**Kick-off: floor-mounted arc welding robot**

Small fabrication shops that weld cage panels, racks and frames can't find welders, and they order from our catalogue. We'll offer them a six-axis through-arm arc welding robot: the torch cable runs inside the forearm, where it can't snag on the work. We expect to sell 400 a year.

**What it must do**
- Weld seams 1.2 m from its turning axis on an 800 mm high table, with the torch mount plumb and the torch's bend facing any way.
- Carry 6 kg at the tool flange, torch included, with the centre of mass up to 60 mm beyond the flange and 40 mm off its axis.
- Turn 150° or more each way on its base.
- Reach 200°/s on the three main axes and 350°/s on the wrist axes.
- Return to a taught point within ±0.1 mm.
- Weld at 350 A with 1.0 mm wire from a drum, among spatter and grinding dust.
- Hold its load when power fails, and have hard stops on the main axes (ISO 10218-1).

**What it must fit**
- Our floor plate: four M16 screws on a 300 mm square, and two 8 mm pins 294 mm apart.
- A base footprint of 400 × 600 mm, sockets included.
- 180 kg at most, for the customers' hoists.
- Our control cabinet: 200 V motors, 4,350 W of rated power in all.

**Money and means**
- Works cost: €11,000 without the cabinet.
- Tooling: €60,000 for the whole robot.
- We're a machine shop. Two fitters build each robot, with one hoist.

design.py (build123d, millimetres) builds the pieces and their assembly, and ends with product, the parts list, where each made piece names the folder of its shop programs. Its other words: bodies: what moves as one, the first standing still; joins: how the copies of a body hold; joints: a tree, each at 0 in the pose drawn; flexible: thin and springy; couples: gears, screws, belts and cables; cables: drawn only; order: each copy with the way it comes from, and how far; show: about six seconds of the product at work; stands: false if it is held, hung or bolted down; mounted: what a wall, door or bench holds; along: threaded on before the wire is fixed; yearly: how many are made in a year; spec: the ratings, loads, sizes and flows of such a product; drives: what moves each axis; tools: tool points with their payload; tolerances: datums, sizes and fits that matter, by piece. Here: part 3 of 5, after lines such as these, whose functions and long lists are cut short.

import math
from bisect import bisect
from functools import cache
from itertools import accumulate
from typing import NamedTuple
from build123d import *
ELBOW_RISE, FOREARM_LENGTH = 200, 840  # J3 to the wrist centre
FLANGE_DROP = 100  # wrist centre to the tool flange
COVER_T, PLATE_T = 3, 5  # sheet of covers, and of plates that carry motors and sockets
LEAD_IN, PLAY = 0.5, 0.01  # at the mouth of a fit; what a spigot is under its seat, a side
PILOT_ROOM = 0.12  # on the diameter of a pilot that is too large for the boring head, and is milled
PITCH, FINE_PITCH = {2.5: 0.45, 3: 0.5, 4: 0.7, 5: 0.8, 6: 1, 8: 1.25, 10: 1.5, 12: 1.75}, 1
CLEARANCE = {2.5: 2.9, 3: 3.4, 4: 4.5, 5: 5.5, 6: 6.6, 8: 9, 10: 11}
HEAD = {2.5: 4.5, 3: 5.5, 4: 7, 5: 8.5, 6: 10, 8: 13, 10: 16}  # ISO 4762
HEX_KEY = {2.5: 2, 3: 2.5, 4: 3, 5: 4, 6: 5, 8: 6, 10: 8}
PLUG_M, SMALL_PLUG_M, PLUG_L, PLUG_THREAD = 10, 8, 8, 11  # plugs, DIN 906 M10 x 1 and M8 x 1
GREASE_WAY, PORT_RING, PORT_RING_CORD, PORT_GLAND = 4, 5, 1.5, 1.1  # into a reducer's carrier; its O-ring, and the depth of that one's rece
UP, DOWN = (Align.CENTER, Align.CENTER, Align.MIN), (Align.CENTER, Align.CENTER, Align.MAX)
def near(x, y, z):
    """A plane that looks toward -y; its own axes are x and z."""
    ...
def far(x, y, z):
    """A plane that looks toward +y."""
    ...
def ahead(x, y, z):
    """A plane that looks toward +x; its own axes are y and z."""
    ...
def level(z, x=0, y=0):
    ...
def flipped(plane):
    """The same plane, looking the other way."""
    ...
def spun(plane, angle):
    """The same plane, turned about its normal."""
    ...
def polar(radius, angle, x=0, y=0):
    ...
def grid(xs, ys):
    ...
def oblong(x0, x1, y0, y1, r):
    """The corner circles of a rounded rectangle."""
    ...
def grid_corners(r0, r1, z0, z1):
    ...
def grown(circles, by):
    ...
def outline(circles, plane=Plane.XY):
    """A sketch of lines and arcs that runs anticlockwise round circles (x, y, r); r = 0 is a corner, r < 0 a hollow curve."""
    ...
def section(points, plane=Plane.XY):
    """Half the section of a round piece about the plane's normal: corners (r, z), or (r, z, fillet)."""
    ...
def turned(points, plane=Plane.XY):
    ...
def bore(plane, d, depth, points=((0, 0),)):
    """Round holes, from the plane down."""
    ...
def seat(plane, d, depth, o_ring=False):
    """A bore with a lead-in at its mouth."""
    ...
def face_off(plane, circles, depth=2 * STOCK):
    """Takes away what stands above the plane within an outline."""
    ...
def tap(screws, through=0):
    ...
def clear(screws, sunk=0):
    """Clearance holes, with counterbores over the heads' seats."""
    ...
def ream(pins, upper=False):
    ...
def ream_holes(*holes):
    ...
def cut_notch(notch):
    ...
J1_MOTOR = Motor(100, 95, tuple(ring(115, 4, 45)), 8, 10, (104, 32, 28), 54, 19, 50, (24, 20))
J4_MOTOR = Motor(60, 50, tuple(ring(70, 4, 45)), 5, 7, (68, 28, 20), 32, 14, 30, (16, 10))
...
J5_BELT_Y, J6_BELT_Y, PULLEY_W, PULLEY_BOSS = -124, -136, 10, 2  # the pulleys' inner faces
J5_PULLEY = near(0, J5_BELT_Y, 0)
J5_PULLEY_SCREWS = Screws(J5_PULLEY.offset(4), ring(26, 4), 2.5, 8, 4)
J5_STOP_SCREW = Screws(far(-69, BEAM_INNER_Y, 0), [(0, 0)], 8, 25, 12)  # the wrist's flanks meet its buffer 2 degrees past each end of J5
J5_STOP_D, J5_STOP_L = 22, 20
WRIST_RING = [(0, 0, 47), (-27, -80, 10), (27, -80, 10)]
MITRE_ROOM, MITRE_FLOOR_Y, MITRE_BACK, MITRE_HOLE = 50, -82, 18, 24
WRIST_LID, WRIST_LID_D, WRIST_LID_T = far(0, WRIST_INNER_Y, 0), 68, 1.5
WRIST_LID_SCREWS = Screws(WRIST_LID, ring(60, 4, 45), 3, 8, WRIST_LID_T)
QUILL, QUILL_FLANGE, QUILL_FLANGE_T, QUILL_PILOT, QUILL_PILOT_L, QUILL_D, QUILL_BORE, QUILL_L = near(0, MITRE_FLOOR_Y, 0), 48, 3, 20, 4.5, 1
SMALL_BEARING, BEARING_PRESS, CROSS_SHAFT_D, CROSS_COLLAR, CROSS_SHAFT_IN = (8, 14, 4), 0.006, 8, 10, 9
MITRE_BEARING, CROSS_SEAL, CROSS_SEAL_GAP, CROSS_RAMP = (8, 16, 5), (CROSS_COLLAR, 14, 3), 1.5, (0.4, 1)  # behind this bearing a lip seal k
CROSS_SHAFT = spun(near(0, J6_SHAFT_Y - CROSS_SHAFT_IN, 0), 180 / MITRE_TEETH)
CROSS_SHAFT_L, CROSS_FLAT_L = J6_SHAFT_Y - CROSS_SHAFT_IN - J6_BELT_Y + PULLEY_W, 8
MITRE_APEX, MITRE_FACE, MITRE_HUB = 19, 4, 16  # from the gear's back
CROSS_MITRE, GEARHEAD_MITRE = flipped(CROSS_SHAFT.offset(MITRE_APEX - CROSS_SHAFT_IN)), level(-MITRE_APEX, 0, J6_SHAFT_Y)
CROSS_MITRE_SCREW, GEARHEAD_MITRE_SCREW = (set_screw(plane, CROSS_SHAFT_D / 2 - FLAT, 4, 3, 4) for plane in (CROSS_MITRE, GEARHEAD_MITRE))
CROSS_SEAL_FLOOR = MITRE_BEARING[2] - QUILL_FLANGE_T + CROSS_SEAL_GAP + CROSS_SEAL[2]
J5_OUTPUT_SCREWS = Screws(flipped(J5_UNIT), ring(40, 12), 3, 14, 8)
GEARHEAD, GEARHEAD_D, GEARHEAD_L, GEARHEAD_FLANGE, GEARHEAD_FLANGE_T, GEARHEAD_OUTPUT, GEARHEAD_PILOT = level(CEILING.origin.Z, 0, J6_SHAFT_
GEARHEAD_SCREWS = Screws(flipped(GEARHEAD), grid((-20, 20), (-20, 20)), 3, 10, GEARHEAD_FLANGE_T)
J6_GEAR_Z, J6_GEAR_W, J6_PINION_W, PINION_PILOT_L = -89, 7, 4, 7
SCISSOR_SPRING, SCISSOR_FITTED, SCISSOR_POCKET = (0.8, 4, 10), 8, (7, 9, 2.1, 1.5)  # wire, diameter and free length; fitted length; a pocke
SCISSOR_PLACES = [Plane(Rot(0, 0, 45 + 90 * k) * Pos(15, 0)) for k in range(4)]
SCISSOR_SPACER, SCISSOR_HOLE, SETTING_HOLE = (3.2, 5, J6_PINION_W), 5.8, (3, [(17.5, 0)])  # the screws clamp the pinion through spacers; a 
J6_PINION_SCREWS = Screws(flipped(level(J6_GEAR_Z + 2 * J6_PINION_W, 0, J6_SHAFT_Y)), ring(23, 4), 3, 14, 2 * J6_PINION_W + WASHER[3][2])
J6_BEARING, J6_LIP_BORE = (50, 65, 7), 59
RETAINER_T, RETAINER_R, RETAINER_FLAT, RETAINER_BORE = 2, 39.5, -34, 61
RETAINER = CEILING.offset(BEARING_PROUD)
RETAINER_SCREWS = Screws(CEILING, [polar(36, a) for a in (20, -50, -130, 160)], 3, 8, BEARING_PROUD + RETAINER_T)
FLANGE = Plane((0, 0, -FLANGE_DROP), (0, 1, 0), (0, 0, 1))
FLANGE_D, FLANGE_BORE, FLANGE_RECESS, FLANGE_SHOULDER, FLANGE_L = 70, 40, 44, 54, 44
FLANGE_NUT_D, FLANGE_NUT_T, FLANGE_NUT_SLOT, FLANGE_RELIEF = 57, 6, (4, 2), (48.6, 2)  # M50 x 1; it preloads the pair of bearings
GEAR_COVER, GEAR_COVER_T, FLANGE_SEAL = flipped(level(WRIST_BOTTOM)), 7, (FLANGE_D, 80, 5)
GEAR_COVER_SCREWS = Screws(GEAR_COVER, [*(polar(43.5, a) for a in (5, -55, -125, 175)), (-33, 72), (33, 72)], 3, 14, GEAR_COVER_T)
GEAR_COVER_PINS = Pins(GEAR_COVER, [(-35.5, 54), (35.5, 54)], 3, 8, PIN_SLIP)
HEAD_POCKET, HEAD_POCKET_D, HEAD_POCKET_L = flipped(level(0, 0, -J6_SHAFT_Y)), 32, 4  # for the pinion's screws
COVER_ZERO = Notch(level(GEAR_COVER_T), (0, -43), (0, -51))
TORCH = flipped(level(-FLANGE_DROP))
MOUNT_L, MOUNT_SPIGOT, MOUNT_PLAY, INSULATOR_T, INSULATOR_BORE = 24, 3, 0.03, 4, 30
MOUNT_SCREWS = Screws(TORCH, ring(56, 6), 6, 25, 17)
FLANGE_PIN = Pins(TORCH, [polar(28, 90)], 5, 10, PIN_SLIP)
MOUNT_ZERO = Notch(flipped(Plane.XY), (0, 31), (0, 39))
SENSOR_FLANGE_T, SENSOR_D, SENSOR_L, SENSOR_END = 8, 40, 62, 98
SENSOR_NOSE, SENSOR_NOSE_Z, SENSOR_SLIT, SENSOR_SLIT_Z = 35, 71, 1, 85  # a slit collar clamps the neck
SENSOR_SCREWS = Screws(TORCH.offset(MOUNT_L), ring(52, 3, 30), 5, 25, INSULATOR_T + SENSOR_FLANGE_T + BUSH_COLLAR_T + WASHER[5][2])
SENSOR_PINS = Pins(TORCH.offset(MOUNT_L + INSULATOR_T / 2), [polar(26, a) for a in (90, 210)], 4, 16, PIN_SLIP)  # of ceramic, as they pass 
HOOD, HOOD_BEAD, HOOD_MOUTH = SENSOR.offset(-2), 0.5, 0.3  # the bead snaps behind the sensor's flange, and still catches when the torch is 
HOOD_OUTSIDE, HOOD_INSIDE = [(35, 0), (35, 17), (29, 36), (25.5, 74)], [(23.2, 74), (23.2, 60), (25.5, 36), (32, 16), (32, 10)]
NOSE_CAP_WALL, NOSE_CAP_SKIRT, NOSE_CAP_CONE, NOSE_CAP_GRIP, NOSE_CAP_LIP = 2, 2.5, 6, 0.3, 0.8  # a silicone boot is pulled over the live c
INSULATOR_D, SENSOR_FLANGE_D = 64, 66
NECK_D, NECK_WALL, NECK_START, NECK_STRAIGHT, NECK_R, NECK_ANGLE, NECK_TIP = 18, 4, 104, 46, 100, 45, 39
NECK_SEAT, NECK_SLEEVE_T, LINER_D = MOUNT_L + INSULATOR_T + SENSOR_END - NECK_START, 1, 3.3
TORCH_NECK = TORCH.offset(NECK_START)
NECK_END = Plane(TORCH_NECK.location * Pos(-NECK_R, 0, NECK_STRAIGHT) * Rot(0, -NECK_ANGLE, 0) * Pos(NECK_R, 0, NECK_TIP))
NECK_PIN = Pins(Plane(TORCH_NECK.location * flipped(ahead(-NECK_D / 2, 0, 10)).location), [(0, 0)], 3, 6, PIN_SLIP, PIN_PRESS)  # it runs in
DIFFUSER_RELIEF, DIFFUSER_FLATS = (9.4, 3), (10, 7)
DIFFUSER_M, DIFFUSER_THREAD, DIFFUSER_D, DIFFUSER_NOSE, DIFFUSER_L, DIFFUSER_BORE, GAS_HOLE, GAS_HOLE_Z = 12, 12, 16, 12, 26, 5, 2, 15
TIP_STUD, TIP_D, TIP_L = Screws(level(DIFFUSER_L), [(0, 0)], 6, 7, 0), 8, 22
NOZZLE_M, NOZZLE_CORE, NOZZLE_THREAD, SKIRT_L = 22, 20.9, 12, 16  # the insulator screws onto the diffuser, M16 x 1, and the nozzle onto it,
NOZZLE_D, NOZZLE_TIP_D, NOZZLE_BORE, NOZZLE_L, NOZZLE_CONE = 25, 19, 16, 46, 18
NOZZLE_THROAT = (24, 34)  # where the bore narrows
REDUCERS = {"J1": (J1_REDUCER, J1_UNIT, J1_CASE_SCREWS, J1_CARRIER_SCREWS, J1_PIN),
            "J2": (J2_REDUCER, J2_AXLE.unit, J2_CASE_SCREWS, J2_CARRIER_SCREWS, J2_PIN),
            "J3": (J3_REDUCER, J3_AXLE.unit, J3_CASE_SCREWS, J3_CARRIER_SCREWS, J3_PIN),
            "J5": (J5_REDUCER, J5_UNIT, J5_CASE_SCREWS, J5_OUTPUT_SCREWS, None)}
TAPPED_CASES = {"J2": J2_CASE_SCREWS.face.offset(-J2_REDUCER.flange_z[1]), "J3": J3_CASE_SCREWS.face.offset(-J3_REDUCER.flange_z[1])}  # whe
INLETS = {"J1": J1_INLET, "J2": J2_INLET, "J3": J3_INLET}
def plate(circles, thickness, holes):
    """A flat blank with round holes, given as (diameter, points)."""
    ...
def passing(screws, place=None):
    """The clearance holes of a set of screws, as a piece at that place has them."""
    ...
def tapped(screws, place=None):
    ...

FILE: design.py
def make_j3_screw_ring():
    inside, outside, thickness = SCREW_RING
    with BuildPart() as spreader:
        Cylinder(outside / 2, thickness, align=UP)
        bore(level(thickness), inside, thickness)
        bore(level(thickness), CLEARANCE[J3_CARRIER_SCREWS.m], thickness, J3_CARRIER_SCREWS.points)
    return spreader.part


def make_arm_cover():
    return plate(ARM_COVER_OUTLINE, COVER_T, [passing(ARM_COVER_SCREWS), (CLIP_STUD[0], ARM_CLIPS)])


def make_elbow_cover():
    return plate(ELBOW_COVER_OUTLINE, COVER_T, [passing(ELBOW_COVER_SCREWS), (CLIP_STUD[0], [ELBOW_CLIP]), (GLAND_HOLE, [ELBOW_PORT])])


def slots(points, width, z0, z1, way):
    """Slots along a belt, in which a motor slides to tension it."""
    with BuildSketch(level(z0)) as sketch:
        with Locations(*points):
            SlotCenterToCenter(2 * SLOT_PLAY, width, rotation=way)
    extrude(sketch.sketch, z1 - z0, mode=Mode.SUBTRACT)


def make_j4_motor_plate():
    return plate(J4_MOTOR_PLATE_OUTLINE, PLATE_T, [(J4_MOTOR.pilot + MOTOR_PLATE_PLAY, [(0, 0)]), tapped(J4_MOTOR_SCREWS), passing(J4_STANDOFF_SCREWS, J4_MOTOR_PLATE)])


def make_wrist_motor_plate():
    with BuildPart() as blank:
        add(plate(WRIST_PLATE_OUTLINE, PLATE_T, [(WRIST_MOTOR.pilot + MOTOR_PLATE_PLAY, [(0, 0)]), tapped(J5_MOTOR_SCREWS, WRIST_PLATES[0])]))
        slots(WRIST_SLOTS, CLEARANCE[J5_TENSION_SCREWS.m], 0, PLATE_T, 0)
    return blank.part


def make_wrist_lid():
    with BuildPart() as lid:
        Cylinder(WRIST_LID_D / 2, WRIST_LID_T, align=UP)
        clear(WRIST_LID_SCREWS.seen_from(WRIST_LID))
    return lid.part


def make_bearing_retainer():
    with BuildPart() as retainer:
        Cylinder(RETAINER_R, RETAINER_T, align=UP)
        split(bisect_by=near(0, -RETAINER_FLAT, 0))  # clears the J6 gearhead
        bore(level(RETAINER_T), RETAINER_BORE, RETAINER_T)
        bore(level(RETAINER_T), CLEARANCE[RETAINER_SCREWS.m], RETAINER_T, RETAINER_SCREWS.points)
    return retainer.part


def make_feeder_bracket():
    (_, bottom, top), outer = BRACKET_FOOT, BRACKET_R + BRACKET_T
    with BuildPart() as bracket:
        extrude(outline(BRACKET_FOOT_OUTLINE, FEEDER_PAD), BRACKET_T, dir=FEEDER_PAD.z_dir)
        extrude(outline(BRACKET_LEG_OUTLINE, BRACKET_LEG), BRACKET_T, dir=BRACKET_LEG.z_dir)
        with BuildSketch(level(ELBOW_RISE + bottom, BEND_X, BEND_Y)):  # the bend
            Circle(outer)
            Circle(BRACKET_R, mode=Mode.SUBTRACT)
            Rectangle(outer, outer, align=(Align.MIN, Align.MAX), mode=Mode.INTERSECT)
        extrude(amount=top - bottom)
        bore(FEEDER_PAD.offset(BRACKET_T), TORCH_HOLE, BRACKET_T)
        clear(BRACKET_SCREWS)
        bore(BRACKET_LEG.offset(BRACKET_T), FEEDER_BUSH[0] + BUSH_ROOM, BRACKET_T, FEEDER_SCREWS.points)
        bore(BRACKET_LEG.offset(BRACKET_T), FEEDER_WHEEL_HOLE, BRACKET_T, [(FEEDER_WHEEL.face.origin.X, FEEDER_WHEEL.face.origin.Z)])
    return bracket.part


# ================================================================ turned and milled pieces
def chamfered(points, size=LEAD_IN):
    """A section whose corners marked True are broken."""
    out = []
    for before, corner, after in zip(points[-1:] + points[:-1], points, points[1:] + points[:1]):
        r, z, *broken = corner
        out += [(r + (p[0] - r) * size / math.dist(p[:2], (r, z)), z + (p[1] - z) * size / math.dist(p[:2], (r, z))) for p in (before, after)] if broken else [corner]
    return out


def teeth_outline(module, teeth):
    """Involute teeth of 20 degrees, the first on +x."""
    pressure, pitch = math.radians(20), module * teeth / 2
    base, root, tip = pitch * math.cos(pressure), pitch - 1.25 * module, pitch + module
    involute = lambda angle: math.tan(angle) - angle
    half = lambda r: math.degrees((math.pi / 2 - BACKLASH) / teeth + involute(pressure) - involute(math.acos(min(base / r, 1))))
    radii = [root + 0.4 * module + (tip - root - 0.4 * module) * k / 5 for k in range(6)]
    foot = half(root) + math.degrees(0.25 * module / root)
    with BuildSketch() as sketch:
        with BuildLine():
            for a in (360 * k / teeth for k in range(teeth)):
                for side in (-1, 1):
                    Spline(polar(root, a + side * foot), *[polar(r, a + side * half(r)) for r in radii])
                ThreePointArc(polar(tip, a - half(tip)), polar(tip, a), polar(tip, a + half(tip)))
                ThreePointArc(polar(root, a + foot), polar(root, a + 180 / teeth), polar(root, a + 360 / teeth - foot))
        make_face()
    return sketch.sketch


def keyway(plane, d, length):
    extrude(outline(oblong(0, d / 2 + KEYWAY_OUT, -KEY_W / 2, KEY_W / 2, 0), plane), length, dir=plane.z_dir, mode=Mode.SUBTRACT)


def flat(d, z0, z1):
    """A flat for a set screw, on the +x side of a shaft."""
    with Locations((d / 2 - FLAT, 0, z0)):
        Box(2 * FLAT, d, z1 - z0, align=(Align.MIN, Align.CENTER, Align.MIN), mode=Mode.SUBTRACT)


CABLE_TUBE_L = CABLE_TUBE_TOP - DECK_UNDER
CABLE_TUBE_SECTION = chamfered([(CABLE_TUBE_BORE / 2, -CABLE_TUBE_FLANGE_T, True), (CABLE_TUBE_FLANGE / 2, -CABLE_TUBE_FLANGE_T, True), (CABLE_TUBE_FLANGE / 2, 0), (CABLE_TUBE_D / 2 - PLAY, 0),
                                (CABLE_TUBE_D / 2 - PLAY, CABLE_TUBE_L, True), (CABLE_TUBE_BORE / 2, CABLE_TUBE_L, True)], 1)


def make_cable_tube():
    with BuildPart() as tube:
        revolve(section(CABLE_TUBE_SECTION), Axis.Z)
        ring_groove(Plane.XY, CABLE_TUBE_D, CABLE_TUBE_RING_Z)
        clear(CABLE_TUBE_SCREWS.seen_from(level(DECK_UNDER)))
    return tube.part


TUBE_LINER_L, TUBE_LINER_R, TUBE_LINER_TIGHT = CABLE_TUBE_L + CABLE_TUBE_FLANGE_T, CABLE_TUBE_BORE / 2 - TUBE_LINER_PLAY, (CABLE_TUBE_BORE + TUBE_LINER_PRESS) / 2
TUBE_LINER_SECTION = chamfered([(TUBE_LINER_BORE / 2, -TUBE_LINER_L, True), (TUBE_LINER_R, -TUBE_LINER_L, True), (TUBE_LINER_R, -TUBE_LINER_SEAT - 1), (TUBE_LINER_TIGHT, -TUBE_LINER_SEAT), (TUBE_LINER_TIGHT, 0),
                                (TUBE_LINER_COLLAR / 2, 0), (TUBE_LINER_COLLAR / 2, TUBE_LINER_COLLAR_T), (TUBE_LINER_BORE / 2, TUBE_LINER_COLLAR_T, True)])


def make_tube_liner():
    with BuildPart() as liner:
        revolve(section(TUBE_LINER_SECTION), Axis.Z)
    return liner.part


DOG_END = -DOG_SLEEVE[2] - DOG_HEAD[1]
DOG_SECTION = chamfered([(0, DOG_END), (DOG_HEAD[0] / 2, DOG_END, True), (DOG_HEAD[0] / 2, -DOG_SLEEVE[2]), ((DOG_D + DOG_PRESS) / 2, -DOG_SLEEVE[2]), ((DOG_D + DOG_PRESS) / 2, DOG_SEAT, True), (0, DOG_SEAT)], 1)


def make_j1_stop_pin():
    with BuildPart() as pin:
        revolve(section(DOG_SECTION), Axis.Z)
    return pin.part


def make_j1_gear():
    with BuildPart() as gear:
        extrude(teeth_outline(J1_MODULE, J1_GEAR_TEETH), J1_GEAR_W, dir=(0, 0, 1))
        seat(flipped(Plane.XY), J1_GEAR_BORE, J1_GEAR_W)
        revolve(section([(0, J1_GEAR_SCREWS.grip), (J1_GEAR_RECESS / 2, J1_GEAR_SCREWS.grip, J1_GEAR_FILLET), (J1_GEAR_RECESS / 2, J1_GEAR_W), (0, J1_GEAR_W)]), Axis.Z, mode=Mode.SUBTRACT)
        clear(J1_GEAR_SCREWS.seen_from(J1_GEAR_SCREWS.face))
    return gear.part


def make_j1_pinion():
    with BuildPart() as pinion:
        extrude(teeth_outline(J1_MODULE, J1_PINION_TEETH), J1_PINION_W, dir=(0, 0, 1))
        Cylinder(J1_PINION_HUB / 2, J1_PINION_L, align=UP)
        seat(level(J1_PINION_L), J1_MOTOR.shaft, J1_PINION_L)
        keyway(Plane.XY, J1_MOTOR.shaft, J1_PINION_L)
    return pinion.part


def make_j4_plate():
    with BuildPart() as plate:
        extrude(outline(J4_PLATE_OUTLINE), J4_PLATE_T, dir=(0, 0, 1))
        chamfer(plate.faces().sort_by(Axis.Z)[-1].edges(), J4_PLATE_EDGE)
        seat(level(J4_PLATE_T), J4_BODY + PILOT_ROOM, J4_PLATE_T)
        clear(J4_PLATE_SCREWS.seen_from(J4_PLATE), sunk=J4_PLATE_T - J4_PLATE_SCREWS.grip)
        clear(J4_THROUGH_SCREWS.seen_from(J4_PLATE))
        tap(J4_CASE_SCREWS.seen_from(J4_PLATE))
        ream(J4_PLATE_PINS.seen_from(J4_PLATE), upper=True)
        slots(J4_TENSION_SCREWS.points, J4_SLOT_W, 0, J4_SLOT_FLOOR, 90)
        slots(J4_TENSION_SCREWS.points, J4_SLOT_POCKET, J4_SLOT_FLOOR, J4_PLATE_T, 90)
        tap(J4_STOPS.seen_from(J4_PLATE))
        ream_holes(PLATE_ZERO)
    return plate.part


J4_HUB_NOSE, J4_HUB_END = (J4_OUTPUT_RECESS[0] / 2 - PLAY, 0.4 - J4_OUTPUT_RECESS[1]), ((J4_HUB_SPIGOT[0] - PILOT_ROOM / 2) / 2, J4_HUB_T + J4_HUB_SPIGOT[1])
J4_HUB_RELIEF = (J4_SHAFT / 2 + 0.75, J4_INPUT_Z + J4_SHAFT_L - J4_OUTPUT_Z + 1.5)  # round the end of the reducer's shaft
J4_HUB_SECTION = chamfered([(J4_HUB_RELIEF[0], J4_HUB_NOSE[1]), (*J4_HUB_NOSE, True), (J4_HUB_NOSE[0], 0), (TUBE_REAR_D / 2, 0, True), (TUBE_REAR_D / 2, J4_HUB_T, True), (J4_HUB_END[0], J4_HUB_T), (*J4_HUB_END, True),
                            (SLEEVE_D / 2, J4_HUB_END[1], True), (SLEEVE_D / 2, J4_HUB_RELIEF[1]), J4_HUB_RELIEF])


def make_j4_hub():
    with BuildPart() as hub:
        revolve(section(J4_HUB_SECTION), Axis.Z)
        clear(J4_OUTPUT_SCREWS.seen_from(J4_HUB), sunk=J4_HUB_END[1] - J4_OUTPUT_SCREWS.grip)
        tap(TUBE_SCREWS.seen_from(J4_HUB), through=J4_HUB_T)
        tap(SLEEVE_SCREWS.seen_from(J4_HUB))
        for pin in (J4_PIN, J4_DOG):
            ream(pin.seen_from(J4_HUB))
        ream_holes(HUB_ZERO)
    return hub.part


SLEEVE_SECTION = chamfered([(SLEEVE_BORE / 2, -SLEEVE_L, True), (SLEEVE_D / 2 - SLEEVE_PLAY, -SLEEVE_L, True), (SLEEVE_D / 2 - SLEEVE_PLAY, 0), (SLEEVE_COLLAR / 2, 0), (SLEEVE_COLLAR / 2, SLEEVE_COLLAR_T),
                            (SLEEVE_BORE / 2, SLEEVE_COLLAR_T, True)])


def make_cable_sleeve():
    with BuildPart() as sleeve:
        revolve(section(SLEEVE_SECTION), Axis.Z)
        clear(SLEEVE_SCREWS.seen_from(SLEEVE))
    return sleeve.part


def make_guide_tube():
    with BuildPart() as guide:
        Cylinder(GUIDE_D / 2, GUIDE_L, align=UP)
        bore(level(GUIDE_L), GUIDE_BORE, GUIDE_L)
    return guide.part


GUIDE_DISC_SECTION = chamfered([(GUIDE_D / 2 + GUIDE_PLAY, 0), (TUBE_SPIGOT_D / 2 - GUIDE_PLAY, 0, True), (TUBE_SPIGOT_D / 2 - GUIDE_PLAY, GUIDE_DISC_T), (GUIDE_D / 2 + GUIDE_PLAY, GUIDE_DISC_T, True)], 1)


def make_guide_disc():
    with BuildPart() as disc:
        revolve(section(GUIDE_DISC_SECTION), Axis.Z)
        bore(DISC_WINDOW, DISC_WINDOW_D, GUIDE_DISC_T)
        clear(GUIDE_DISC_SCREWS.seen_from(GUIDE_DISC))
    return disc.part


QUILL_SEATS = (MITRE_BEARING[2] - QUILL_FLANGE_T, QUILL_L - SMALL_BEARING[2])
MITRE_SEAT_R, QUILL_SEAT_R = ((size[1] - BEARING_PRESS) / 2 for size in (MITRE_BEARING, SMALL_BEARING))
QUILL_SECTION = chamfered([(MITRE_SEAT_R, -QUILL_FLANGE_T, True), (QUILL_FLANGE / 2, -QUILL_FLANGE_T, True), (QUILL_FLANGE / 2, 0), (QUILL_PILOT / 2 - PLAY, 0), (QUILL_PILOT / 2 - PLAY, QUILL_PILOT_L, True),
                           (QUILL_D / 2, QUILL_PILOT_L), (QUILL_D / 2, QUILL_L, True), (QUILL_SEAT_R, QUILL_L, True), (QUILL_SEAT_R, QUILL_SEATS[1]), (QUILL_BORE / 2, QUILL_SEATS[1]),
                           (QUILL_BORE / 2, CROSS_SEAL_FLOOR), (CROSS_SEAL[1] / 2, CROSS_SEAL_FLOOR), (CROSS_SEAL[1] / 2, QUILL_SEATS[0], True), (MITRE_SEAT_R, QUILL_SEATS[0])], 0.3)


def make_quill():
    with BuildPart() as quill:
        revolve(section(QUILL_SECTION), Axis.Z)
        clear(J5_OUTPUT_SCREWS.seen_from(QUILL))
    return quill.part


CROSS_SHOULDERS = [z + CROSS_SHAFT.origin.Y - MITRE_FLOOR_Y for z in QUILL_SEATS]
CROSS_SECTION = chamfered([(0, 0), (CROSS_SHAFT_D / 2, 0, True), (CROSS_SHAFT_D / 2, CROSS_SHOULDERS[0]), (CROSS_COLLAR / 2 - CROSS_RAMP[0], CROSS_SHOULDERS[0]),
                           (CROSS_COLLAR / 2, CROSS_SHOULDERS[0] + CROSS_RAMP[1]), (CROSS_COLLAR / 2, CROSS_SHOULDERS[1]), (CROSS_SHAFT_D / 2, CROSS_SHOULDERS[1]), (CROSS_SHAFT_D / 2, CROSS_SHAFT_L, True), (0, CROSS_SHAFT_L)])


def make_cross_shaft():
    with BuildPart() as shaft:
        revolve(section(CROSS_SECTION), Axis.Z)
        flat(CROSS_SHAFT_D, 0, CROSS_FLAT_L)
        flat(CROSS_SHAFT_D, CROSS_SHAFT_L - CROSS_FLAT_L, CROSS_SHAFT_L)
    return shaft.part


SPRING_POCKET = oblong(-SCISSOR_POCKET[0] / 2, SCISSOR_POCKET[0] / 2, -SCISSOR_FITTED / 2, SCISSOR_POCKET[1] - SCISSOR_FITTED / 2, SCISSOR_POCKET[3])

def make_pinion_half(width, pilot, hole):
    """The J6 pinion or its scissor gear. Their pockets face each other, so that each spring has one end on each."""
    with BuildPart() as half:
        extrude(teeth_outline(J6_MODULE, J6_PINION_TEETH), width, dir=(0, 0, 1))
        seat(flipped(Plane.XY), pilot, width)
        for d, points in ((hole, J6_PINION_SCREWS.points), SETTING_HOLE):
            bore(level(width), d, width, points)
        for place in SCISSOR_PLACES:
            face_off(place.offset(width - SCISSOR_POCKET[2]), SPRING_POCKET)
    return half.part


FLANGE_TEETH = (FLANGE_DROP + J6_GEAR_Z, FLANGE_DROP + J6_GEAR_Z + J6_GEAR_W)
FLANGE_SEAT = FLANGE_DROP + RETAINER.origin.Z
NUT_Z = FLANGE_SEAT + 2 * J6_BEARING[2]
FLANGE_SECTION = chamfered([(FLANGE_RECESS / 2, 0, True), (FLANGE_D / 2, 0, True), (FLANGE_D / 2, FLANGE_TEETH[1]), (FLANGE_SHOULDER / 2, FLANGE_TEETH[1]), (FLANGE_SHOULDER / 2, FLANGE_SEAT), (J6_BEARING[0] / 2, FLANGE_SEAT),
                            (J6_BEARING[0] / 2, FLANGE_L, True), (FLANGE_BORE / 2, FLANGE_L, True), (FLANGE_BORE / 2, MOUNT_SPIGOT + 1), (FLANGE_RECESS / 2, MOUNT_SPIGOT + 1)])


def make_flange_shaft():
    with BuildPart() as shaft:
        extrude(teeth_outline(J6_MODULE, J6_GEAR_TEETH).moved(Pos(0, 0, FLANGE_TEETH[0])), J6_GEAR_W, dir=(0, 0, 1))
        bore(level(FLANGE_L), FLANGE_SHOULDER, FLANGE_L)
        revolve(section(FLANGE_SECTION), Axis.Z)
        revolve(section(grid_corners(FLANGE_RELIEF[0] / 2, J6_BEARING[0] / 2, NUT_Z - FLANGE_RELIEF[1], NUT_Z)), Axis.Z, mode=Mode.SUBTRACT)
        tap(MOUNT_SCREWS.seen_from(FLANGE))
        ream(FLANGE_PIN.seen_from(FLANGE))
    return shaft.part


FLANGE_NUT_SECTION = chamfered([(J6_BEARING[0] / 2, 0), (FLANGE_NUT_D / 2, 0), (FLANGE_NUT_D / 2, FLANGE_NUT_T, True), (J6_BEARING[0] / 2, FLANGE_NUT_T)])


def make_flange_nut():
    with BuildPart() as nut:
        revolve(section(FLANGE_NUT_SECTION), Axis.Z)
        with Locations(level(FLANGE_NUT_T), spun(level(FLANGE_NUT_T), 90)):  # for a face spanner
            Box(FLANGE_NUT_D + 2, *FLANGE_NUT_SLOT, align=DOWN, mode=Mode.SUBTRACT)
    return nut.part


GEAR_COVER_OUTLINE = [(x, -y, r) for x, y, r in WRIST_RING[::-1]]


def make_gear_cover():
    with BuildPart() as cover:
        extrude(outline(GEAR_COVER_OUTLINE), GEAR_COVER_T, dir=(0, 0, 1))
        chamfer(cover.faces().sort_by(Axis.Z)[-1].edges(), LEAD_IN)
        seat(level(GEAR_COVER_T), FLANGE_SEAL[1], FLANGE_SEAL[2])
        bore(level(GEAR_COVER_T), FLANGE_SEAL[1] - SEAL_LIP, GEAR_COVER_T)
        clear(GEAR_COVER_SCREWS.seen_from(GEAR_COVER))
        ream(GEAR_COVER_PINS.seen_from(GEAR_COVER), upper=True)
        bore(HEAD_POCKET, HEAD_POCKET_D, HEAD_POCKET_L)
        cut_notch(COVER_ZERO)
    return cover.part


MOUNT_SECTION = chamfered([(INSULATOR_BORE / 2, -MOUNT_SPIGOT, True), (FLANGE_RECESS / 2 - MOUNT_PLAY, -MOUNT_SPIGOT, True), (FLANGE_RECESS / 2 - MOUNT_PLAY, 0), (FLANGE_D / 2, 0, True), (FLANGE_D / 2, MOUNT_L, True), (INSULATOR_BORE / 2, MOUNT_L, True)])


def make_torch_mount():
    with BuildPart() as mount:
        revolve(section(MOUNT_SECTION), Axis.Z)
        clear(MOUNT_SCREWS.seen_from(TORCH), sunk=MOUNT_L - MOUNT_SCREWS.grip)
        ream(FLANGE_PIN.seen_from(TORCH), upper=True)
        tap(SENSOR_SCREWS.seen_from(TORCH))
        ream(SENSOR_PINS.seen_from(TORCH))
        cut_notch(MOUNT_ZERO)
    return mount.part


INSULATOR_SECTION = grid_corners(INSULATOR_BORE / 2, INSULATOR_D / 2, 0, INSULATOR_T)


def make_torch_insulator():
    with BuildPart() as insulator:
        revolve(section(INSULATOR_SECTION), Axis.Z)
        bore(level(INSULATOR_T), CLEARANCE[SENSOR_SCREWS.m], INSULATOR_T, SENSOR_SCREWS.points)
        bore(level(INSULATOR_T), CLEARANCE[SENSOR_PINS.d], INSULATOR_T, SENSOR_PINS.points)
    return insulator.part


HOOD_SECTION = [*HOOD_OUTSIDE, *HOOD_INSIDE, (SENSOR_FLANGE_D / 2, HOOD_INSIDE[-1][1]), (SENSOR_FLANGE_D / 2, 2), (SENSOR_FLANGE_D / 2 - HOOD_BEAD, 1.3), (SENSOR_FLANGE_D / 2 - HOOD_BEAD, 1.2), (SENSOR_FLANGE_D / 2 + HOOD_MOUTH, 0)]


def make_torch_hood():
    with BuildPart() as hood:
        revolve(section(HOOD_SECTION), Axis.Z)
    return hood.part


NOSE_CAP_R, NOSE_CAP_BORE, NOSE_CAP_Z = SENSOR_NOSE / 2, NECK_D / 2 + NECK_SLEEVE_T - NOSE_CAP_GRIP, (SENSOR_NOSE_Z - NOSE_CAP_SKIRT, SENSOR_END + NOSE_CAP_CONE)
NOSE_CAP_OUTSIDE = [(NOSE_CAP_R + NOSE_CAP_WALL, NOSE_CAP_Z[0]), (NOSE_CAP_R + NOSE_CAP_WALL, SENSOR_END + 1), (NOSE_CAP_BORE + NOSE_CAP_WALL, NOSE_CAP_Z[1])]
NOSE_CAP_BEAD = [(NOSE_CAP_R, SENSOR_NOSE_Z + NOSE_CAP_LIP), (NOSE_CAP_R - NOSE_CAP_LIP, SENSOR_NOSE_Z), (NOSE_CAP_R - NOSE_CAP_LIP, SENSOR_NOSE_Z - 1), (NOSE_CAP_R, NOSE_CAP_Z[0])]
NOSE_CAP_INSIDE = [(NOSE_CAP_BORE, NOSE_CAP_Z[1]), (NOSE_CAP_BORE, SENSOR_END), (NOSE_CAP_R, SENSOR_END), *NOSE_CAP_BEAD]


def make_nose_cap():
    with BuildPart() as cap:
        revolve(section(NOSE_CAP_OUTSIDE + NOSE_CAP_INSIDE), Axis.Z)
    return cap.part


def neck_path(start=0, short=0):
    """The neck's centre line, from so far along it to so far short of its end."""
    with BuildLine(Plane.XZ) as path:
        Line((0, start), (0, NECK_STRAIGHT))
        bend = CenterArc((-NECK_R, NECK_STRAIGHT), NECK_R, 0, NECK_ANGLE)
        PolarLine(bend @ 1, NECK_TIP - short, 90 + NECK_ANGLE)
    return path.line


def make_torch_neck():
    with BuildPart() as neck:
        with BuildSketch():
            Circle(NECK_D / 2)
            Circle(NECK_D / 2 - NECK_WALL, mode=Mode.SUBTRACT)
        sweep(path=neck_path())
        chamfer(neck.faces().sort_by(Axis.Z)[0].outer_wire().edges(), LEAD_IN)
        bore(NECK_PIN.seen_from(TORCH_NECK).face, NECK_PIN.d - NECK_PIN.press, NECK_WALL + 1)
        bore(Plane(TORCH_NECK.location.inverse() * NECK_END.location), DIFFUSER_M, DIFFUSER_THREAD + 3)
    return neck.part


DIFFUSER_SECTION = chamfered([(DIFFUSER_BORE / 2, -DIFFUSER_THREAD), (DIFFUSER_M / 2, -DIFFUSER_THREAD, True), (DIFFUSER_M / 2, -DIFFUSER_RELIEF[1]), (DIFFUSER_RELIEF[0] / 2, -DIFFUSER_RELIEF[1]), (DIFFUSER_RELIEF[0] / 2, 0),
                              (DIFFUSER_D / 2, 0), (DIFFUSER_D / 2, NOZZLE_THREAD, True), (DIFFUSER_NOSE / 2, NOZZLE_THREAD), (DIFFUSER_NOSE / 2, DIFFUSER_L, True), (DIFFUSER_BORE / 2, DIFFUSER_L)], 1)
GAS_HOLES = [Plane((*polar(DIFFUSER_NOSE / 2, a), GAS_HOLE_Z), z_dir=(*polar(1, a), 0)) for a in (0, 90, 180, 270)]


def make_gas_diffuser():
    across, length = DIFFUSER_FLATS
    with BuildPart() as diffuser:
        revolve(section(DIFFUSER_SECTION), Axis.Z)
        tap(TIP_STUD)
        for hole in GAS_HOLES:
            bore(hole, GAS_HOLE, DIFFUSER_NOSE / 2)
        with Locations((0, -across, DIFFUSER_L), (0, across, DIFFUSER_L)):
            Box(DIFFUSER_D, across, length, align=DOWN, mode=Mode.SUBTRACT)
    return diffuser.part


NOZZLE_TAPPED = NOZZLE_THREAD + 2 * FINE_PITCH
NOZZLE_SECTION = [(NOZZLE_M / 2, 0), (NOZZLE_D / 2, 0), (NOZZLE_D / 2, NOZZLE_L - NOZZLE_CONE), (NOZZLE_TIP_D / 2, NOZZLE_L), (NOZZLE_BORE / 2, NOZZLE_L), (NOZZLE_BORE / 2, NOZZLE_THROAT[1]),
                  (NOZZLE_CORE / 2, NOZZLE_THROAT[0]), (NOZZLE_CORE / 2, NOZZLE_TAPPED), (NOZZLE_M / 2, NOZZLE_TAPPED)]


def make_gas_nozzle():
    with BuildPart() as nozzle:
        revolve(section(NOZZLE_SECTION), Axis.Z)
    return nozzle.part


# ================================================================ bought drives
def rotor_body(motor, gap=0):
    """Shaft, magnets, brake disc and encoder disc; with a gap, the room that they turn in."""
    stator, brake, _ = motor.lengths
    journal, disc = motor.shaft + 4, -stator - brake / 2
    rows = [(journal, -stator - brake - 8, MOTOR_SHOULDER), (motor.rotor, 10 - stator, -motor.flange - 8), (0.6 * motor.size, disc - 2, disc + 2), (0.5 * motor.size, -stator - brake - 8, -stator - brake - 6)]
    with BuildPart() as body:
        for d, z0, z1 in rows:
            with Locations((0, 0, z0 - gap)):
                Cylinder(d / 2 + gap, z1 - z0 + 2 * gap, align=UP)
    return body.part


@cache
def make_rotor(motor):
    with BuildPart() as rotor:
        add(rotor_body(motor))
        add(turned(chamfered([(0, 0), (motor.shaft / 2, 0), (motor.shaft / 2, motor.shaft_length, True), (0, motor.shaft_length)])))
        if motor.keyed:
            extrude(outline(oblong(0, motor.shaft / 2 + KEY_OUT, -KEY_W / 2, KEY_W / 2, 0), level(MOTOR_SHOULDER + 3)), motor.shaft_length - MOTOR_SHOULDER - 6, dir=(0, 0, 1))
            tap(motor.end_thread)
        else:
            flat(motor.shaft, MOTOR_SHOULDER + 3, motor.shaft_length)
    return rotor.part


def motor_block(motor, z0, z1, inset=0, plug=False):
    """A length of a motor's square body, with the corners cleared for its screws."""
    corner, notch = abs(motor.holes[0][0]), HEAD[motor.m] / 2 + 1
    with BuildPart() as block:
        with BuildSketch(level(z0)):
            Rectangle(motor.size - 2 * inset, motor.size - 2 * inset)
            with GridLocations(2 * (corner + notch), 2 * (corner + notch), 2, 2):
                RectangleRounded(4 * notch, 4 * notch, notch, mode=Mode.SUBTRACT)
        extrude(amount=z1 - z0)
        if plug:
            width, height = motor.plug
            extrude(outline(oblong(-width / 2, width / 2, 0, motor.size / 2 + height, 2), level((z0 + z1 - width) / 2)), width, dir=(0, 0, 1))
        add(rotor_body(motor, UNIT_GAP), mode=Mode.SUBTRACT)
    return block.part


@cache
def make_stator(motor):
    with BuildPart() as stator:
        extrude(outline(oblong(-motor.size / 2, motor.size / 2, -motor.size / 2, motor.size / 2, motor.size / 16)), motor.flange, dir=(0, 0, -1))
        Cylinder(motor.pilot / 2 - PLAY, MOTOR_PILOT_H, align=UP)
        bore(Plane.XY, CLEARANCE[motor.m], motor.flange, motor.holes)
        add(rotor_body(motor, UNIT_GAP), mode=Mode.SUBTRACT)
        add(motor_block(motor, -motor.lengths[0], -motor.flange, 0.5))
    return stator.part


@cache
def make_brake(motor):
    return motor_block(motor, -sum(motor.lengths[:2]), -motor.lengths[0], plug=True)


@cache
def make_encoder(motor):
    return motor_block(motor, -sum(motor.lengths), -sum(motor.lengths[:2]), motor.size / 20, plug=True)


def raced(unit, d, z0, z1, gap=0):
    low, high = round(0.45 * unit.height) - gap, round(0.7 * unit.height) + gap
    r = d / 2 + gap
    return turned([(0, z0), (r, z0), (r, low), (r + RACE, low), (r + RACE, high), (r, high), (r, z1), (0, z1)])


def ring_groove(plane, d, z):
    """The groove of an O-ring that seals in a bore of d."""
    revolve(section(grid_corners(d / 2 - GROOVE_DEPTH, d / 2 + 1, z - GROOVE_W / 2, z + GROOVE_W / 2), plane), Axis(plane.origin, plane.z_dir), mode=Mode.SUBTRACT)


@cache
def make_case(joint):
    unit, place, screws, _, pin = REDUCERS[joint]
    (z0, z1), r = unit.flange_z, unit.body / 2 - PLAY
    with BuildPart() as case:
        add(turned(chamfered([(0, z0), (unit.flange / 2, z0, True), (unit.flange / 2, z1), (0, z1)])))
        add(turned(chamfered([(0, CASE_SET_BACK), (r, CASE_SET_BACK), (r, unit.height, True), (0, unit.height)])))
        add(raced(unit, unit.carrier, 0, unit.height - CASE_END, UNIT_GAP), mode=Mode.SUBTRACT)
        bore(level(unit.height), unit.through, unit.height)
        ring_groove(Plane.XY, unit.body, unit.ring_z)
        if joint in TAPPED_CASES:
            tap(screws.seen_from(TAPPED_CASES[joint]), through=z1 - z0)
            ream(pin.seen_from(TAPPED_CASES[joint]))
        else:
            clear(screws.seen_from(place))
    return case.part


@cache
def make_carrier(joint):
    unit, place, _, screws, pin = REDUCERS[joint]
    with BuildPart() as carrier:
        add(raced(unit, unit.carrier - 2 * PLAY, 0, unit.height - CASE_END))
        chamfer(carrier.faces().sort_by(Axis.Z)[0].edges(), LEAD_IN)
        add(raced(unit, unit.bore, 0, unit.height, UNIT_GAP), mode=Mode.SUBTRACT)
        tap(screws.seen_from(place))
        if joint in FACE_RINGS:
            revolve(section(grid_corners((FACE_RINGS[joint] + ORING_CORD - GROOVE_W) / 2, (FACE_RINGS[joint] + ORING_CORD + GROOVE_W) / 2, 0, GROOVE_DEPTH)), Axis.Z, mode=Mode.SUBTRACT)
        if joint in INLETS:
            port = [polar(INLETS[joint].radius, INLETS[joint].way)]
            bore(level(unit.height), GREASE_WAY, unit.height, port)
            bore(level(PORT_GLAND), PORT_RING + 2 * PORT_RING_CORD, PORT_GLAND, port)
        if joint == "J1":
            ream(pin.seen_from(place), upper=True)
    return carrier.part


def make_j1_input():
    top = J1_GEAR_Z - DECK_Z
    with BuildPart() as shaft:
        add(raced(J1_REDUCER, J1_REDUCER.bore, 4, top))
        add(turned(chamfered([(0, J1_REDUCER.height + 1), (J1_INPUT_FLANGE / 2, J1_REDUCER.height + 1), (J1_INPUT_FLANGE / 2, top), (J1_GEAR_BORE / 2 - PLAY, top), (J1_GEAR_BORE / 2 - PLAY, top + 6, True), (0, top + 6)])))
        bore(level(top + 6), CABLE_TUBE_D + 2, top + 6)
        tap(J1_GEAR_SCREWS.seen_from(J1_UNIT), through=top - J1_REDUCER.height - 1)
    return shaft.part


def make_input_gear(axle, screw):
    start = axle.unit.origin.Y - axle.motor_y + MOTOR_SHOULDER
    socket, screw = axle.motor.shaft_length - MOTOR_SHOULDER + 1, screw.seen_from(axle.unit)
    with BuildPart() as gear:
        add(raced(axle.reducer, axle.seal[0], start, axle.reducer.height - 1))
        chamfer(gear.faces().sort_by(Axis.Z)[0].edges(), 1.5)
        seat(flipped(level(start)), axle.motor.shaft, socket)
        keyway(level(start), axle.motor.shaft, socket)
        clear(screw._replace(grip=screw.grip - SEALING_RING[2]), sunk=axle.reducer.height)
    return gear.part


def j4_rotors(gap=0):
    """The J4 reducer's output and its input shaft; with a gap, the room that they turn in."""
    output = [(J4_OUTPUT, 2, J4_OUTPUT_Z), (J4_OUTPUT + 2 * RACE, 10, 22)]
    shaft = [(J4_SHAFT, J4_INPUT_Z, J4_INPUT_Z + J4_SHAFT_L), (J4_INPUT, J4_INPUT_Z, -J4_DEPTH - 0.4), (J4_SHAFT + 2 * RACE, -30, -18)]
    return [[turned(grid_corners(0, d / 2 + gap, z0 - gap, z1 + gap)) for d, z0, z1 in rows] for rows in (output, shaft)]


def make_j4_case():
    r = J4_BODY / 2 - PLAY
    with BuildPart() as case:
        revolve(section(chamfered([(0, -J4_DEPTH), (r, -J4_DEPTH, True), (r, 0), (J4_FLANGE / 2, 0), (J4_FLANGE / 2, J4_FLANGE_T, True), (r, J4_FLANGE_T), (r, J4_OUTPUT_Z - 1, True), (0, J4_OUTPUT_Z - 1)])), Axis.Z)
        for room in j4_rotors(UNIT_GAP):
            add(room, mode=Mode.SUBTRACT)
        bore(level(J4_FLANGE_T), CLEARANCE[J4_CASE_SCREWS.m], J4_FLANGE_T, J4_FLANGE_HOLES)
    return case.part


def make_j4_output():
    with BuildPart() as output:
        add(j4_rotors()[0])
        bore(level(J4_OUTPUT_Z), *J4_OUTPUT_RECESS)
        bore(level(J4_OUTPUT_Z), J4_SHAFT + 2 * UNIT_GAP, J4_OUTPUT_Z)
        tap(J4_OUTPUT_SCREWS.seen_from(J4_UNIT), through=J4_THREAD_L)
    return output.part


def make_j4_input():
    with BuildPart() as shaft:
        add(j4_rotors()[1])
        bore(level(J4_INPUT_Z + J4_SHAFT_L), J4_BORE, J4_SHAFT_L)
        tap(J4_PULLEY_SCREWS.seen_from(J4_UNIT), through=J4_THREAD_L)
    return shaft.part


def make_j5_input():
    screws = J5_PULLEY_SCREWS.seen_from(J5_UNIT)
    end = screws.face.origin.Z
    with BuildPart() as shaft:
        add(raced(J5_REDUCER, J5_REDUCER.bore, 4, end))
        add(turned(grid_corners(0, J5_INPUT_END / 2, J5_REDUCER.height + 0.5, end)))
        bore(level(end), J5_BORE, end)
        tap(screws, through=end - J5_REDUCER.height - 0.5)
    return shaft.part


def gearhead_shafts(gap=0):
    """The J6 gearhead's output and input; with a gap, the room that they turn in."""
    face, middle, end = -GEARHEAD_FLANGE_T - 1, GEARHEAD_L / 2, -GEARHEAD.origin.Z - CROSS_SHAFT_IN
    r, shaft = GEARHEAD_OUTPUT / 2 + gap, CROSS_SHAFT_D / 2 + gap
    output = [(0, face - PINION_PILOT_L), (GEARHEAD_PILOT / 2 - PLAY, face - PINION_PILOT_L, True), (GEARHEAD_PILOT / 2 - PLAY, face), (r, face), (r, 4 - gap), (r + RACE, 4 - gap), (r + RACE, middle - 0.2 + 3 * gap), (0, middle - 0.2 + 3 * gap)]
    return turned(chamfered(output)), turned(chamfered([(0, middle), (r, middle), (r, middle + 10 + gap), (shaft, middle + 10 + gap), (shaft, end, True), (0, end)]))


def make_gearhead_housing():
    half = GEARHEAD_FLANGE / 2
    with BuildPart() as housing:
        extrude(outline(oblong(-half, half, -half, half, 6)), GEARHEAD_FLANGE_T, dir=(0, 0, -1))
        add(turned(chamfered([(0, 0), (GEARHEAD_D / 2 - PLAY, 0), (GEARHEAD_D / 2 - PLAY, GEARHEAD_L, True), (0, GEARHEAD_L)])))
        add(gearhead_shafts(UNIT_GAP), mode=Mode.SUBTRACT)
        clear(GEARHEAD_SCREWS.seen_from(GEARHEAD))
    return housing.part


def make_gearhead_output():
    with BuildPart() as output:
        add(gearhead_shafts()[0])
        tap(J6_PINION_SCREWS.seen_from(GEARHEAD))
    return output.part


def make_gearhead_input():
    end = -GEARHEAD.origin.Z - CROSS_SHAFT_IN
    with BuildPart() as shaft:
        add(gearhead_shafts()[1])
        flat(CROSS_SHAFT_D, end - CROSS_FLAT_L, end)
    return shaft.part


def pulley_radius(teeth):
    return teeth * BELT_PITCH / math.tau - BELT_LAND


def pulley_body(teeth, width, flanges=(0, 1)):
    """A driven pulley has no flange on the side from which its belt is slid on."""
    radius = pulley_radius(teeth)
    with BuildPart() as body:
        with BuildSketch():
            Circle(radius)
            with PolarLocations(radius - 0.3, teeth):
                Circle(0.95, mode=Mode.SUBTRACT)
        extrude(amount=width + 4)
        with Locations(*[(0, 0, side * (width + 4 - PULLEY_FLANGE)) for side in flanges]):
            Cylinder(radius + 2.5, PULLEY_FLANGE, align=UP)
    return body.part


def side_thread(screw, place):
    bore(screw.seen_from(place).face.offset(SIDE_REACH), screw.m, SIDE_REACH + 1, screw.points)


def make_pulley(teeth, width, shaft, screw, place, hub=(0, 0), flanges=(0, 1)):
    """On a shaft with a flat; hub is the diameter and length of what stands behind it."""
    with BuildPart() as pulley:
        add(pulley_body(teeth, width, flanges))
        if hub[1]:
            Cylinder(hub[0] / 2, hub[1], align=DOWN)
        bore(level(width + 4), shaft, width + 4 + hub[1])
        side_thread(screw, place)
    return pulley.part


def make_j4_pulley():
    width, screws = J4_BELT.width + 4, J4_PULLEY_SCREWS.seen_from(J4_PULLEY)
    with BuildPart() as pulley:
        add(pulley_body(J4_BELT.driven, J4_BELT.width, [1]))
        bore(level(width), J4_BORE, width)
        seat(level(width), J4_INPUT + 2 * PLAY, width - screws.grip)
        clear(screws)
    return pulley.part


def make_j5_pulley():
    screws = J5_PULLEY_SCREWS.seen_from(J5_PULLEY)
    with BuildPart() as pulley:
        add(pulley_body(J5_BELT.driven, J5_BELT.width, [0]))
        bore(level(PULLEY_W), J5_BORE, PULLEY_W)
        bore(flipped(Plane.XY), J5_INPUT_END, screws.face.origin.Z)
        bore(level(PULLEY_W), J5_INPUT_END, PULLEY_W - screws.face.origin.Z - screws.grip)
        clear(screws)
    return pulley.part


def make_belt(belt, motor_at):
    """Round the driven pulley at the origin and the motor's pulley; drawn without its teeth."""
    wheels = [(0, 0, pulley_radius(belt.driven)), (*motor_at, pulley_radius(belt.driver))]
    with BuildPart() as band:
        extrude(outline(grown(wheels, BELT_LAND + BELT_BACK), level(2)), belt.width, dir=(0, 0, 1))
        extrude(outline(wheels, level(2)), belt.width, dir=(0, 0, 1), mode=Mode.SUBTRACT)
    return band.part


@cache
def make_mitre_gear():
    pitch, slant = MITRE_TEETH / 2, math.sqrt(0.5)
    inner = 1 - MITRE_FACE * slant / pitch
    cone = lambda height, k=1: ((pitch + height * slant) * k, MITRE_APEX - (pitch - height * slant) * k)
    flank = [(0.45, -1.25), (0.845, 0), (1.33, 1.05)]  # half the gap's width, at heights over the pitch cone
    gaps = [Face(Wire.make_polygon([(cone(h, k)[0], side * w * k, cone(h, k)[1]) for side in (1, -1) for w, h in flank[::side]])) for k in (inner - 0.05, 1.05)]
    with BuildPart() as gear:
        revolve(section([(0, 0), (CROSS_COLLAR / 2, 0), (CROSS_COLLAR / 2, 1), (MITRE_HUB / 2, 1), cone((MITRE_HUB / 2 - pitch) / slant), cone(1), cone(1, inner), cone(-1.6, inner), (0, cone(-1.6, inner)[1])]), Axis.Z)
        with PolarLocations(0, MITRE_TEETH):
            add(Solid.make_loft([gap.outer_wire() for gap in gaps], ruled=True), mode=Mode.SUBTRACT)
        bore(level(MITRE_APEX), CROSS_SHAFT_D, MITRE_APEX)
        bore(GEARHEAD_MITRE_SCREW.seen_from(GEARHEAD_MITRE).face.offset(MITRE_HUB / 2), GEARHEAD_MITRE_SCREW.m, MITRE_HUB / 2 + 1)
    return gear.part


# ================================================================ bought standard parts
@cache
def make_screw(m, length, kind="ISO4762"):
    """Cap screw or set screw; z = 0 is under the head, or the set screw's top."""
    head = m if kind == "ISO4762" else 0
    with BuildPart() as screw:
        shank = [(0, -length), (0.38 * m, -length), (m / 2, 0.12 * m - length), (m / 2, 0)]
        revolve(section([*shank, *([(HEAD[m] / 2, 0), (HEAD[m] / 2, 0.9 * m), (HEAD[m] / 2 - 0.08 * m, m)] if head else []), (0, head)]), Axis.Z)
        with BuildSketch(level(head)):
            RegularPolygon((HEX_KEY[m] if head else m / 2) / 2, 6, major_radius=False)
        extrude(amount=-0.55 * m if head else -0.39 * length, mode=Mode.SUBTRACT)
    return screw.part


@cache
def make_button_screw(m, length):
    with BuildPart() as screw:
        with Locations((0, 0, -m / 2)):
            Sphere(1.115 * m)
        Cylinder(0.95 * m, 0.55 * m, align=UP, mode=Mode.INTERSECT)
        revolve(section([(0, -length), (0.38 * m, -length), (m / 2, 0.12 * m - length), (m / 2, 0), (0, 0)]), Axis.Z)
        with BuildSketch(level(0.55 * m)):
            RegularPolygon(0.3 * m, 6, major_radius=False)
        extrude(amount=-0.4 * m, mode=Mode.SUBTRACT)
    return screw.part


@cache
def make_pin(d, length):
    return turned(chamfered([(0, 0), (d / 2, 0, True), (d / 2, length, True), (0, length)], d / 10))


@cache
def make_ring(inside, outside, height):
    """A washer, a sealing ring, a sleeve or a clinch standoff."""
    return turned(grid_corners(inside / 2, outside / 2, 0, height))


def make_lead_bush(hole, leads):
    """It is slit to each hole, so that leads go in with their plugs on; the slits aren't drawn."""
    r = hole / 2
    with BuildPart() as bush:
        add(turned([(0, -10), (r + 0.2, -10), (r + 0.2, 0), (r + 2.5, 0), (r + 2.5, 3, 2), (0, 3)]))
        for u, v, d in leads:
            bore(level(3, u, v), d, 13)
    return bush.part


def make_trunk_bush():
    """It is slit to each hole; the slits aren't drawn."""
    with BuildPart() as bush:
        Cylinder(TRUNK_BUSH_D / 2, JAW_T, align=UP)
        for trunk in TRUNKS.values():
            bore(level(JAW_T, *trunk.in_tube), trunk.d, JAW_T)
    return bush.part


def make_blanking_cap(hole, d):
    r = hole.d / 2
    return turned([(0, -6), (r - 0.5, -6), (r + 0.2, -4), (r + 0.2, 0), (d / 2, 0), (d / 2, 2, 1.5), (0, 2)])


@cache
def make_lead_tie():
    """Drawn closed round the guide and the wrist's leads, which lie on its -x side; the tail is cut off."""
    bundle, (width, thickness, head) = [(0, 0, GUIDE_D / 2), *((*polar(LEAD_R, a), WRIST_LEAD_D / 2) for a in LEAD_WAYS)], TIE_SIZE
    with BuildPart() as tie:
        extrude(outline(grown(bundle, thickness)), width / 2, both=True)
        with Locations((GUIDE_D / 2, 0)):
            Box(*head, align=(Align.MIN, Align.CENTER, Align.CENTER))
        extrude(outline(bundle), width, both=True, mode=Mode.SUBTRACT)
    return tie.part


@cache
def make_bearing_ring(size, outer):
    d, D, width = size
    middle, ball, side = (d + D) / 4, (D - d) / 4, 1 if outer else -1
    with BuildPart() as race:
        revolve(section(chamfered([(middle + side * 0.3 * ball, 0), (size[outer] / 2, 0, True), (size[outer] / 2, width, True), (middle + side * 0.3 * ball, width)], 0.04 * width)), Axis.Z)
        with Locations((0, 0, width / 2)):
            if outer:
                Torus(middle, ball / 2 + PLAY, mode=Mode.SUBTRACT)
            else:
                Torus(middle, ball / 2)  # the row of balls
    return race.part


@cache
def make_lip_seal(size):
    """The air side lies on z = 0."""
    d, D, width = size
    r, room = d / 2, (D - d) / 2
    return turned([(r + room * a, width * b) for a, b in [(0.93, 0), (1, 0.1), (1, 0.9), (0.93, 1), (0.74, 1), (0.72, 0.28), (0.36, 0.28), (0.36, 0.95), (0.2, 0.95), (0, 0.72), (0.2, 0.28), (0.2, 0)]])


@cache
def make_o_ring(bore_d, cord=ORING_CORD):
    with BuildPart() as o_ring:
        Torus((bore_d + cord) / 2, cord / 2)
    return o_ring.part


@cache
def make_plug(m=PLUG_M):
    with BuildPart() as plug:
        Cylinder(m / 2, PLUG_L, align=DOWN)
        with BuildSketch():
            RegularPolygon(m / 4, 6, major_radius=False)
        extrude(amount=-PLUG_L / 2, mode=Mode.SUBTRACT)
    return plug.part

def make_vent_plug():
    """The membrane across its hole isn't drawn."""
    with BuildPart() as plug:
        add(make_plug(SMALL_PLUG_M))
        bore(Plane.XY, SMALL_PLUG_M / 4, PLUG_L)
    return plug.part


def make_buffer(d, length, stud):
    with BuildPart() as buffer:
        add(turned([(0, 0), (d / 2, 0), (d / 2, length, 3), (0, length)]))
        Cylinder(stud.m / 2, stud.length, align=DOWN)
    return buffer.part


def make_j5_stop_buffer():
    """Urethane and steel core are drawn as one."""
    with BuildPart() as buffer:
        add(turned([(0, 0), (J5_STOP_D / 2, 0), (J5_STOP_D / 2, J5_STOP_L, 2), (0, J5_STOP_L)]))
        clear(J5_STOP_SCREW._replace(face=Plane.XY), sunk=J5_STOP_L - J5_STOP_SCREW.grip)
    return buffer.part


def make_motor_standoff():
    with BuildPart() as standoff:
        with BuildSketch():
            RegularPolygon(STANDOFF_AF / 2, 6, major_radius=False, rotation=30)
        extrude(amount=STANDOFF_H)
        add(turned(chamfered([(0, 0), (0.59 * STANDOFF_AF, 0, True), (0.59 * STANDOFF_AF, STANDOFF_H, True), (0, STANDOFF_H)], 0.08 * STANDOFF_AF)), mode=Mode.INTERSECT)
        for end in STANDOFF_THREADS:
            tap(end, through=STANDOFF_DEPTH)
    return standoff.part


@cache
def make_gland(d):
    """Body, cap nut and seal are drawn as one, closed on the cable."""
    r, cap = GLAND_AF / 2, (GLAND_HEX + 6, 2 * GLAND_HEX + 8)
    with BuildPart() as gland:
        add(turned([(0, -GLAND_THREAD), (GLAND_M / 2, -GLAND_THREAD), (GLAND_M / 2, cap[0]), (r - 0.5, cap[0]), (r - 0.5, GLAND_H, 6), (0, GLAND_H)]))
        for z0, z1 in ((0, GLAND_HEX), cap):
            with BuildSketch(level(z0)):
                RegularPolygon(r, 6, major_radius=False)
            extrude(amount=z1 - z0)
        bore(level(GLAND_H), d, GLAND_H + GLAND_THREAD)
    return gland.part


@cache
def make_gland_nut():
    across, height = GLAND_NUT
    with BuildPart() as nut:
        with BuildSketch():
            RegularPolygon(across / 2, 6, major_radius=False)
        extrude(amount=-height)
        bore(Plane.XY, GLAND_M, height)
    return nut.part


def clip_centre(d):
    """Where a clip holds its hose, from the foot of its stud."""
    return -d / 2 - CLIP_LEG, 0, d / 2 + CLIP_WALL


@cache
def make_p_clip(d):
    """The stud stands at the origin, and the hose runs along y; band and lining are drawn as one."""
    x, _, rise = clip_centre(d)
    with BuildPart() as clip:
        extrude(outline(oblong(x, CLIP_W / 2, -CLIP_W / 2, CLIP_W / 2, 0)), CLIP_LEGS, dir=(0, 0, 1))
        fillet(clip.edges().filter_by(Axis.Z).group_by(Axis.X)[-1], 0.4 * CLIP_W)
        with Locations(far(x, 0, rise)):
            Cylinder(rise - 0.1, CLIP_LINING_W)
            Cylinder(d / 2, CLIP_LINING_W, mode=Mode.SUBTRACT)
        bore(level(CLIP_LEGS), CLIP_STUD[0] + 0.4, CLIP_LEGS)
    return clip.part


@cache
def make_clinch_stud():
    m, length = CLIP_STUD
    return turned([(0, 0), (m / 2, 0), (m / 2, length - 0.6), (m / 2 - 0.6, length), (0, length)])


@cache
def make_lock_nut():
    with BuildPart() as nut:
        with BuildSketch():
            RegularPolygon(NUT_AF / 2, 6, major_radius=False)
        extrude(amount=NUT_H)
        Cone(NUT_AF / 2 - 0.1, NUT_AF / 2 - 0.6, NUT_H + NUT_INSERT, align=UP)
        bore(level(NUT_H + NUT_INSERT), CLIP_STUD[0], NUT_H + NUT_INSERT)
    return nut.part


@cache
def make_top_hat(screw, d, length, collar):
    """An insulating bush; z = 0 is under its collar."""
    r = screw / 2 + 0.1
    return turned([(r, -length), (d / 2, -length), (d / 2, 0), (collar / 2, 0), (collar / 2, BUSH_COLLAR_T), (r, BUSH_COLLAR_T)])


# ================================================================ bought electrical and welding units
@cache
def make_socket(size):
    """Its flange lies on a gasket, drawn as one with it."""
    (d, width, pitch, m), flange = size, SOCKET_FLANGE_T
    with BuildPart() as socket:
        extrude(outline(oblong(-width / 2, width / 2, -width / 2, width / 2, 4)), flange, dir=(0, 0, 1))
        Cylinder(d / 2, SOCKET_REACH, align=UP)
        Cylinder(d / 2 - SOCKET_WALL, SOCKET_REACH, align=DOWN)
        bore(level(SOCKET_REACH), d - 2 * SOCKET_WALL, SOCKET_REACH - flange)
        with Locations((0, d / 2 - SOCKET_WALL, flange)):
            Box(3, 3, SOCKET_REACH - flange, align=UP)  # its key
        bore(level(flange), CLEARANCE[m], flange, grid(*2 * [(-pitch / 2, pitch / 2)]))
    return socket.part


def make_gas_union():
    with BuildPart() as union:
        with BuildSketch():
            RegularPolygon(GAS_UNION_AF / 2, 6, major_radius=False)
        extrude(amount=5)
        add(turned([(0, -SOCKET_REACH), (GAS_UNION_M / 2, -SOCKET_REACH), (GAS_UNION_M / 2, 11), (5, 11), (5, 13), (6.5, 13), (6.5, 14.5), (0, 14.5)]))
        bore(level(SOCKET_REACH), GAS_HOSE_D, 2 * SOCKET_REACH)
    return union.part


@cache
def make_earth_lug():
    end = LUG_L - LUG_W / 2
    with BuildPart() as lug:
        extrude(outline([(0, 0, LUG_W / 2), (end - LUG_BARREL + 1, -2, 0), (end - LUG_BARREL + 1, 2, 0)]), LUG_T, dir=(0, 0, 1))
        with Locations(ahead(end, 0, LUG_TUBE / 2 + 0.1)):
            Cylinder(LUG_TUBE / 2, LUG_BARREL, align=DOWN)
        bore(level(LUG_T), EARTH_SCREW.m + 0.3, LUG_T)
    return lug.part
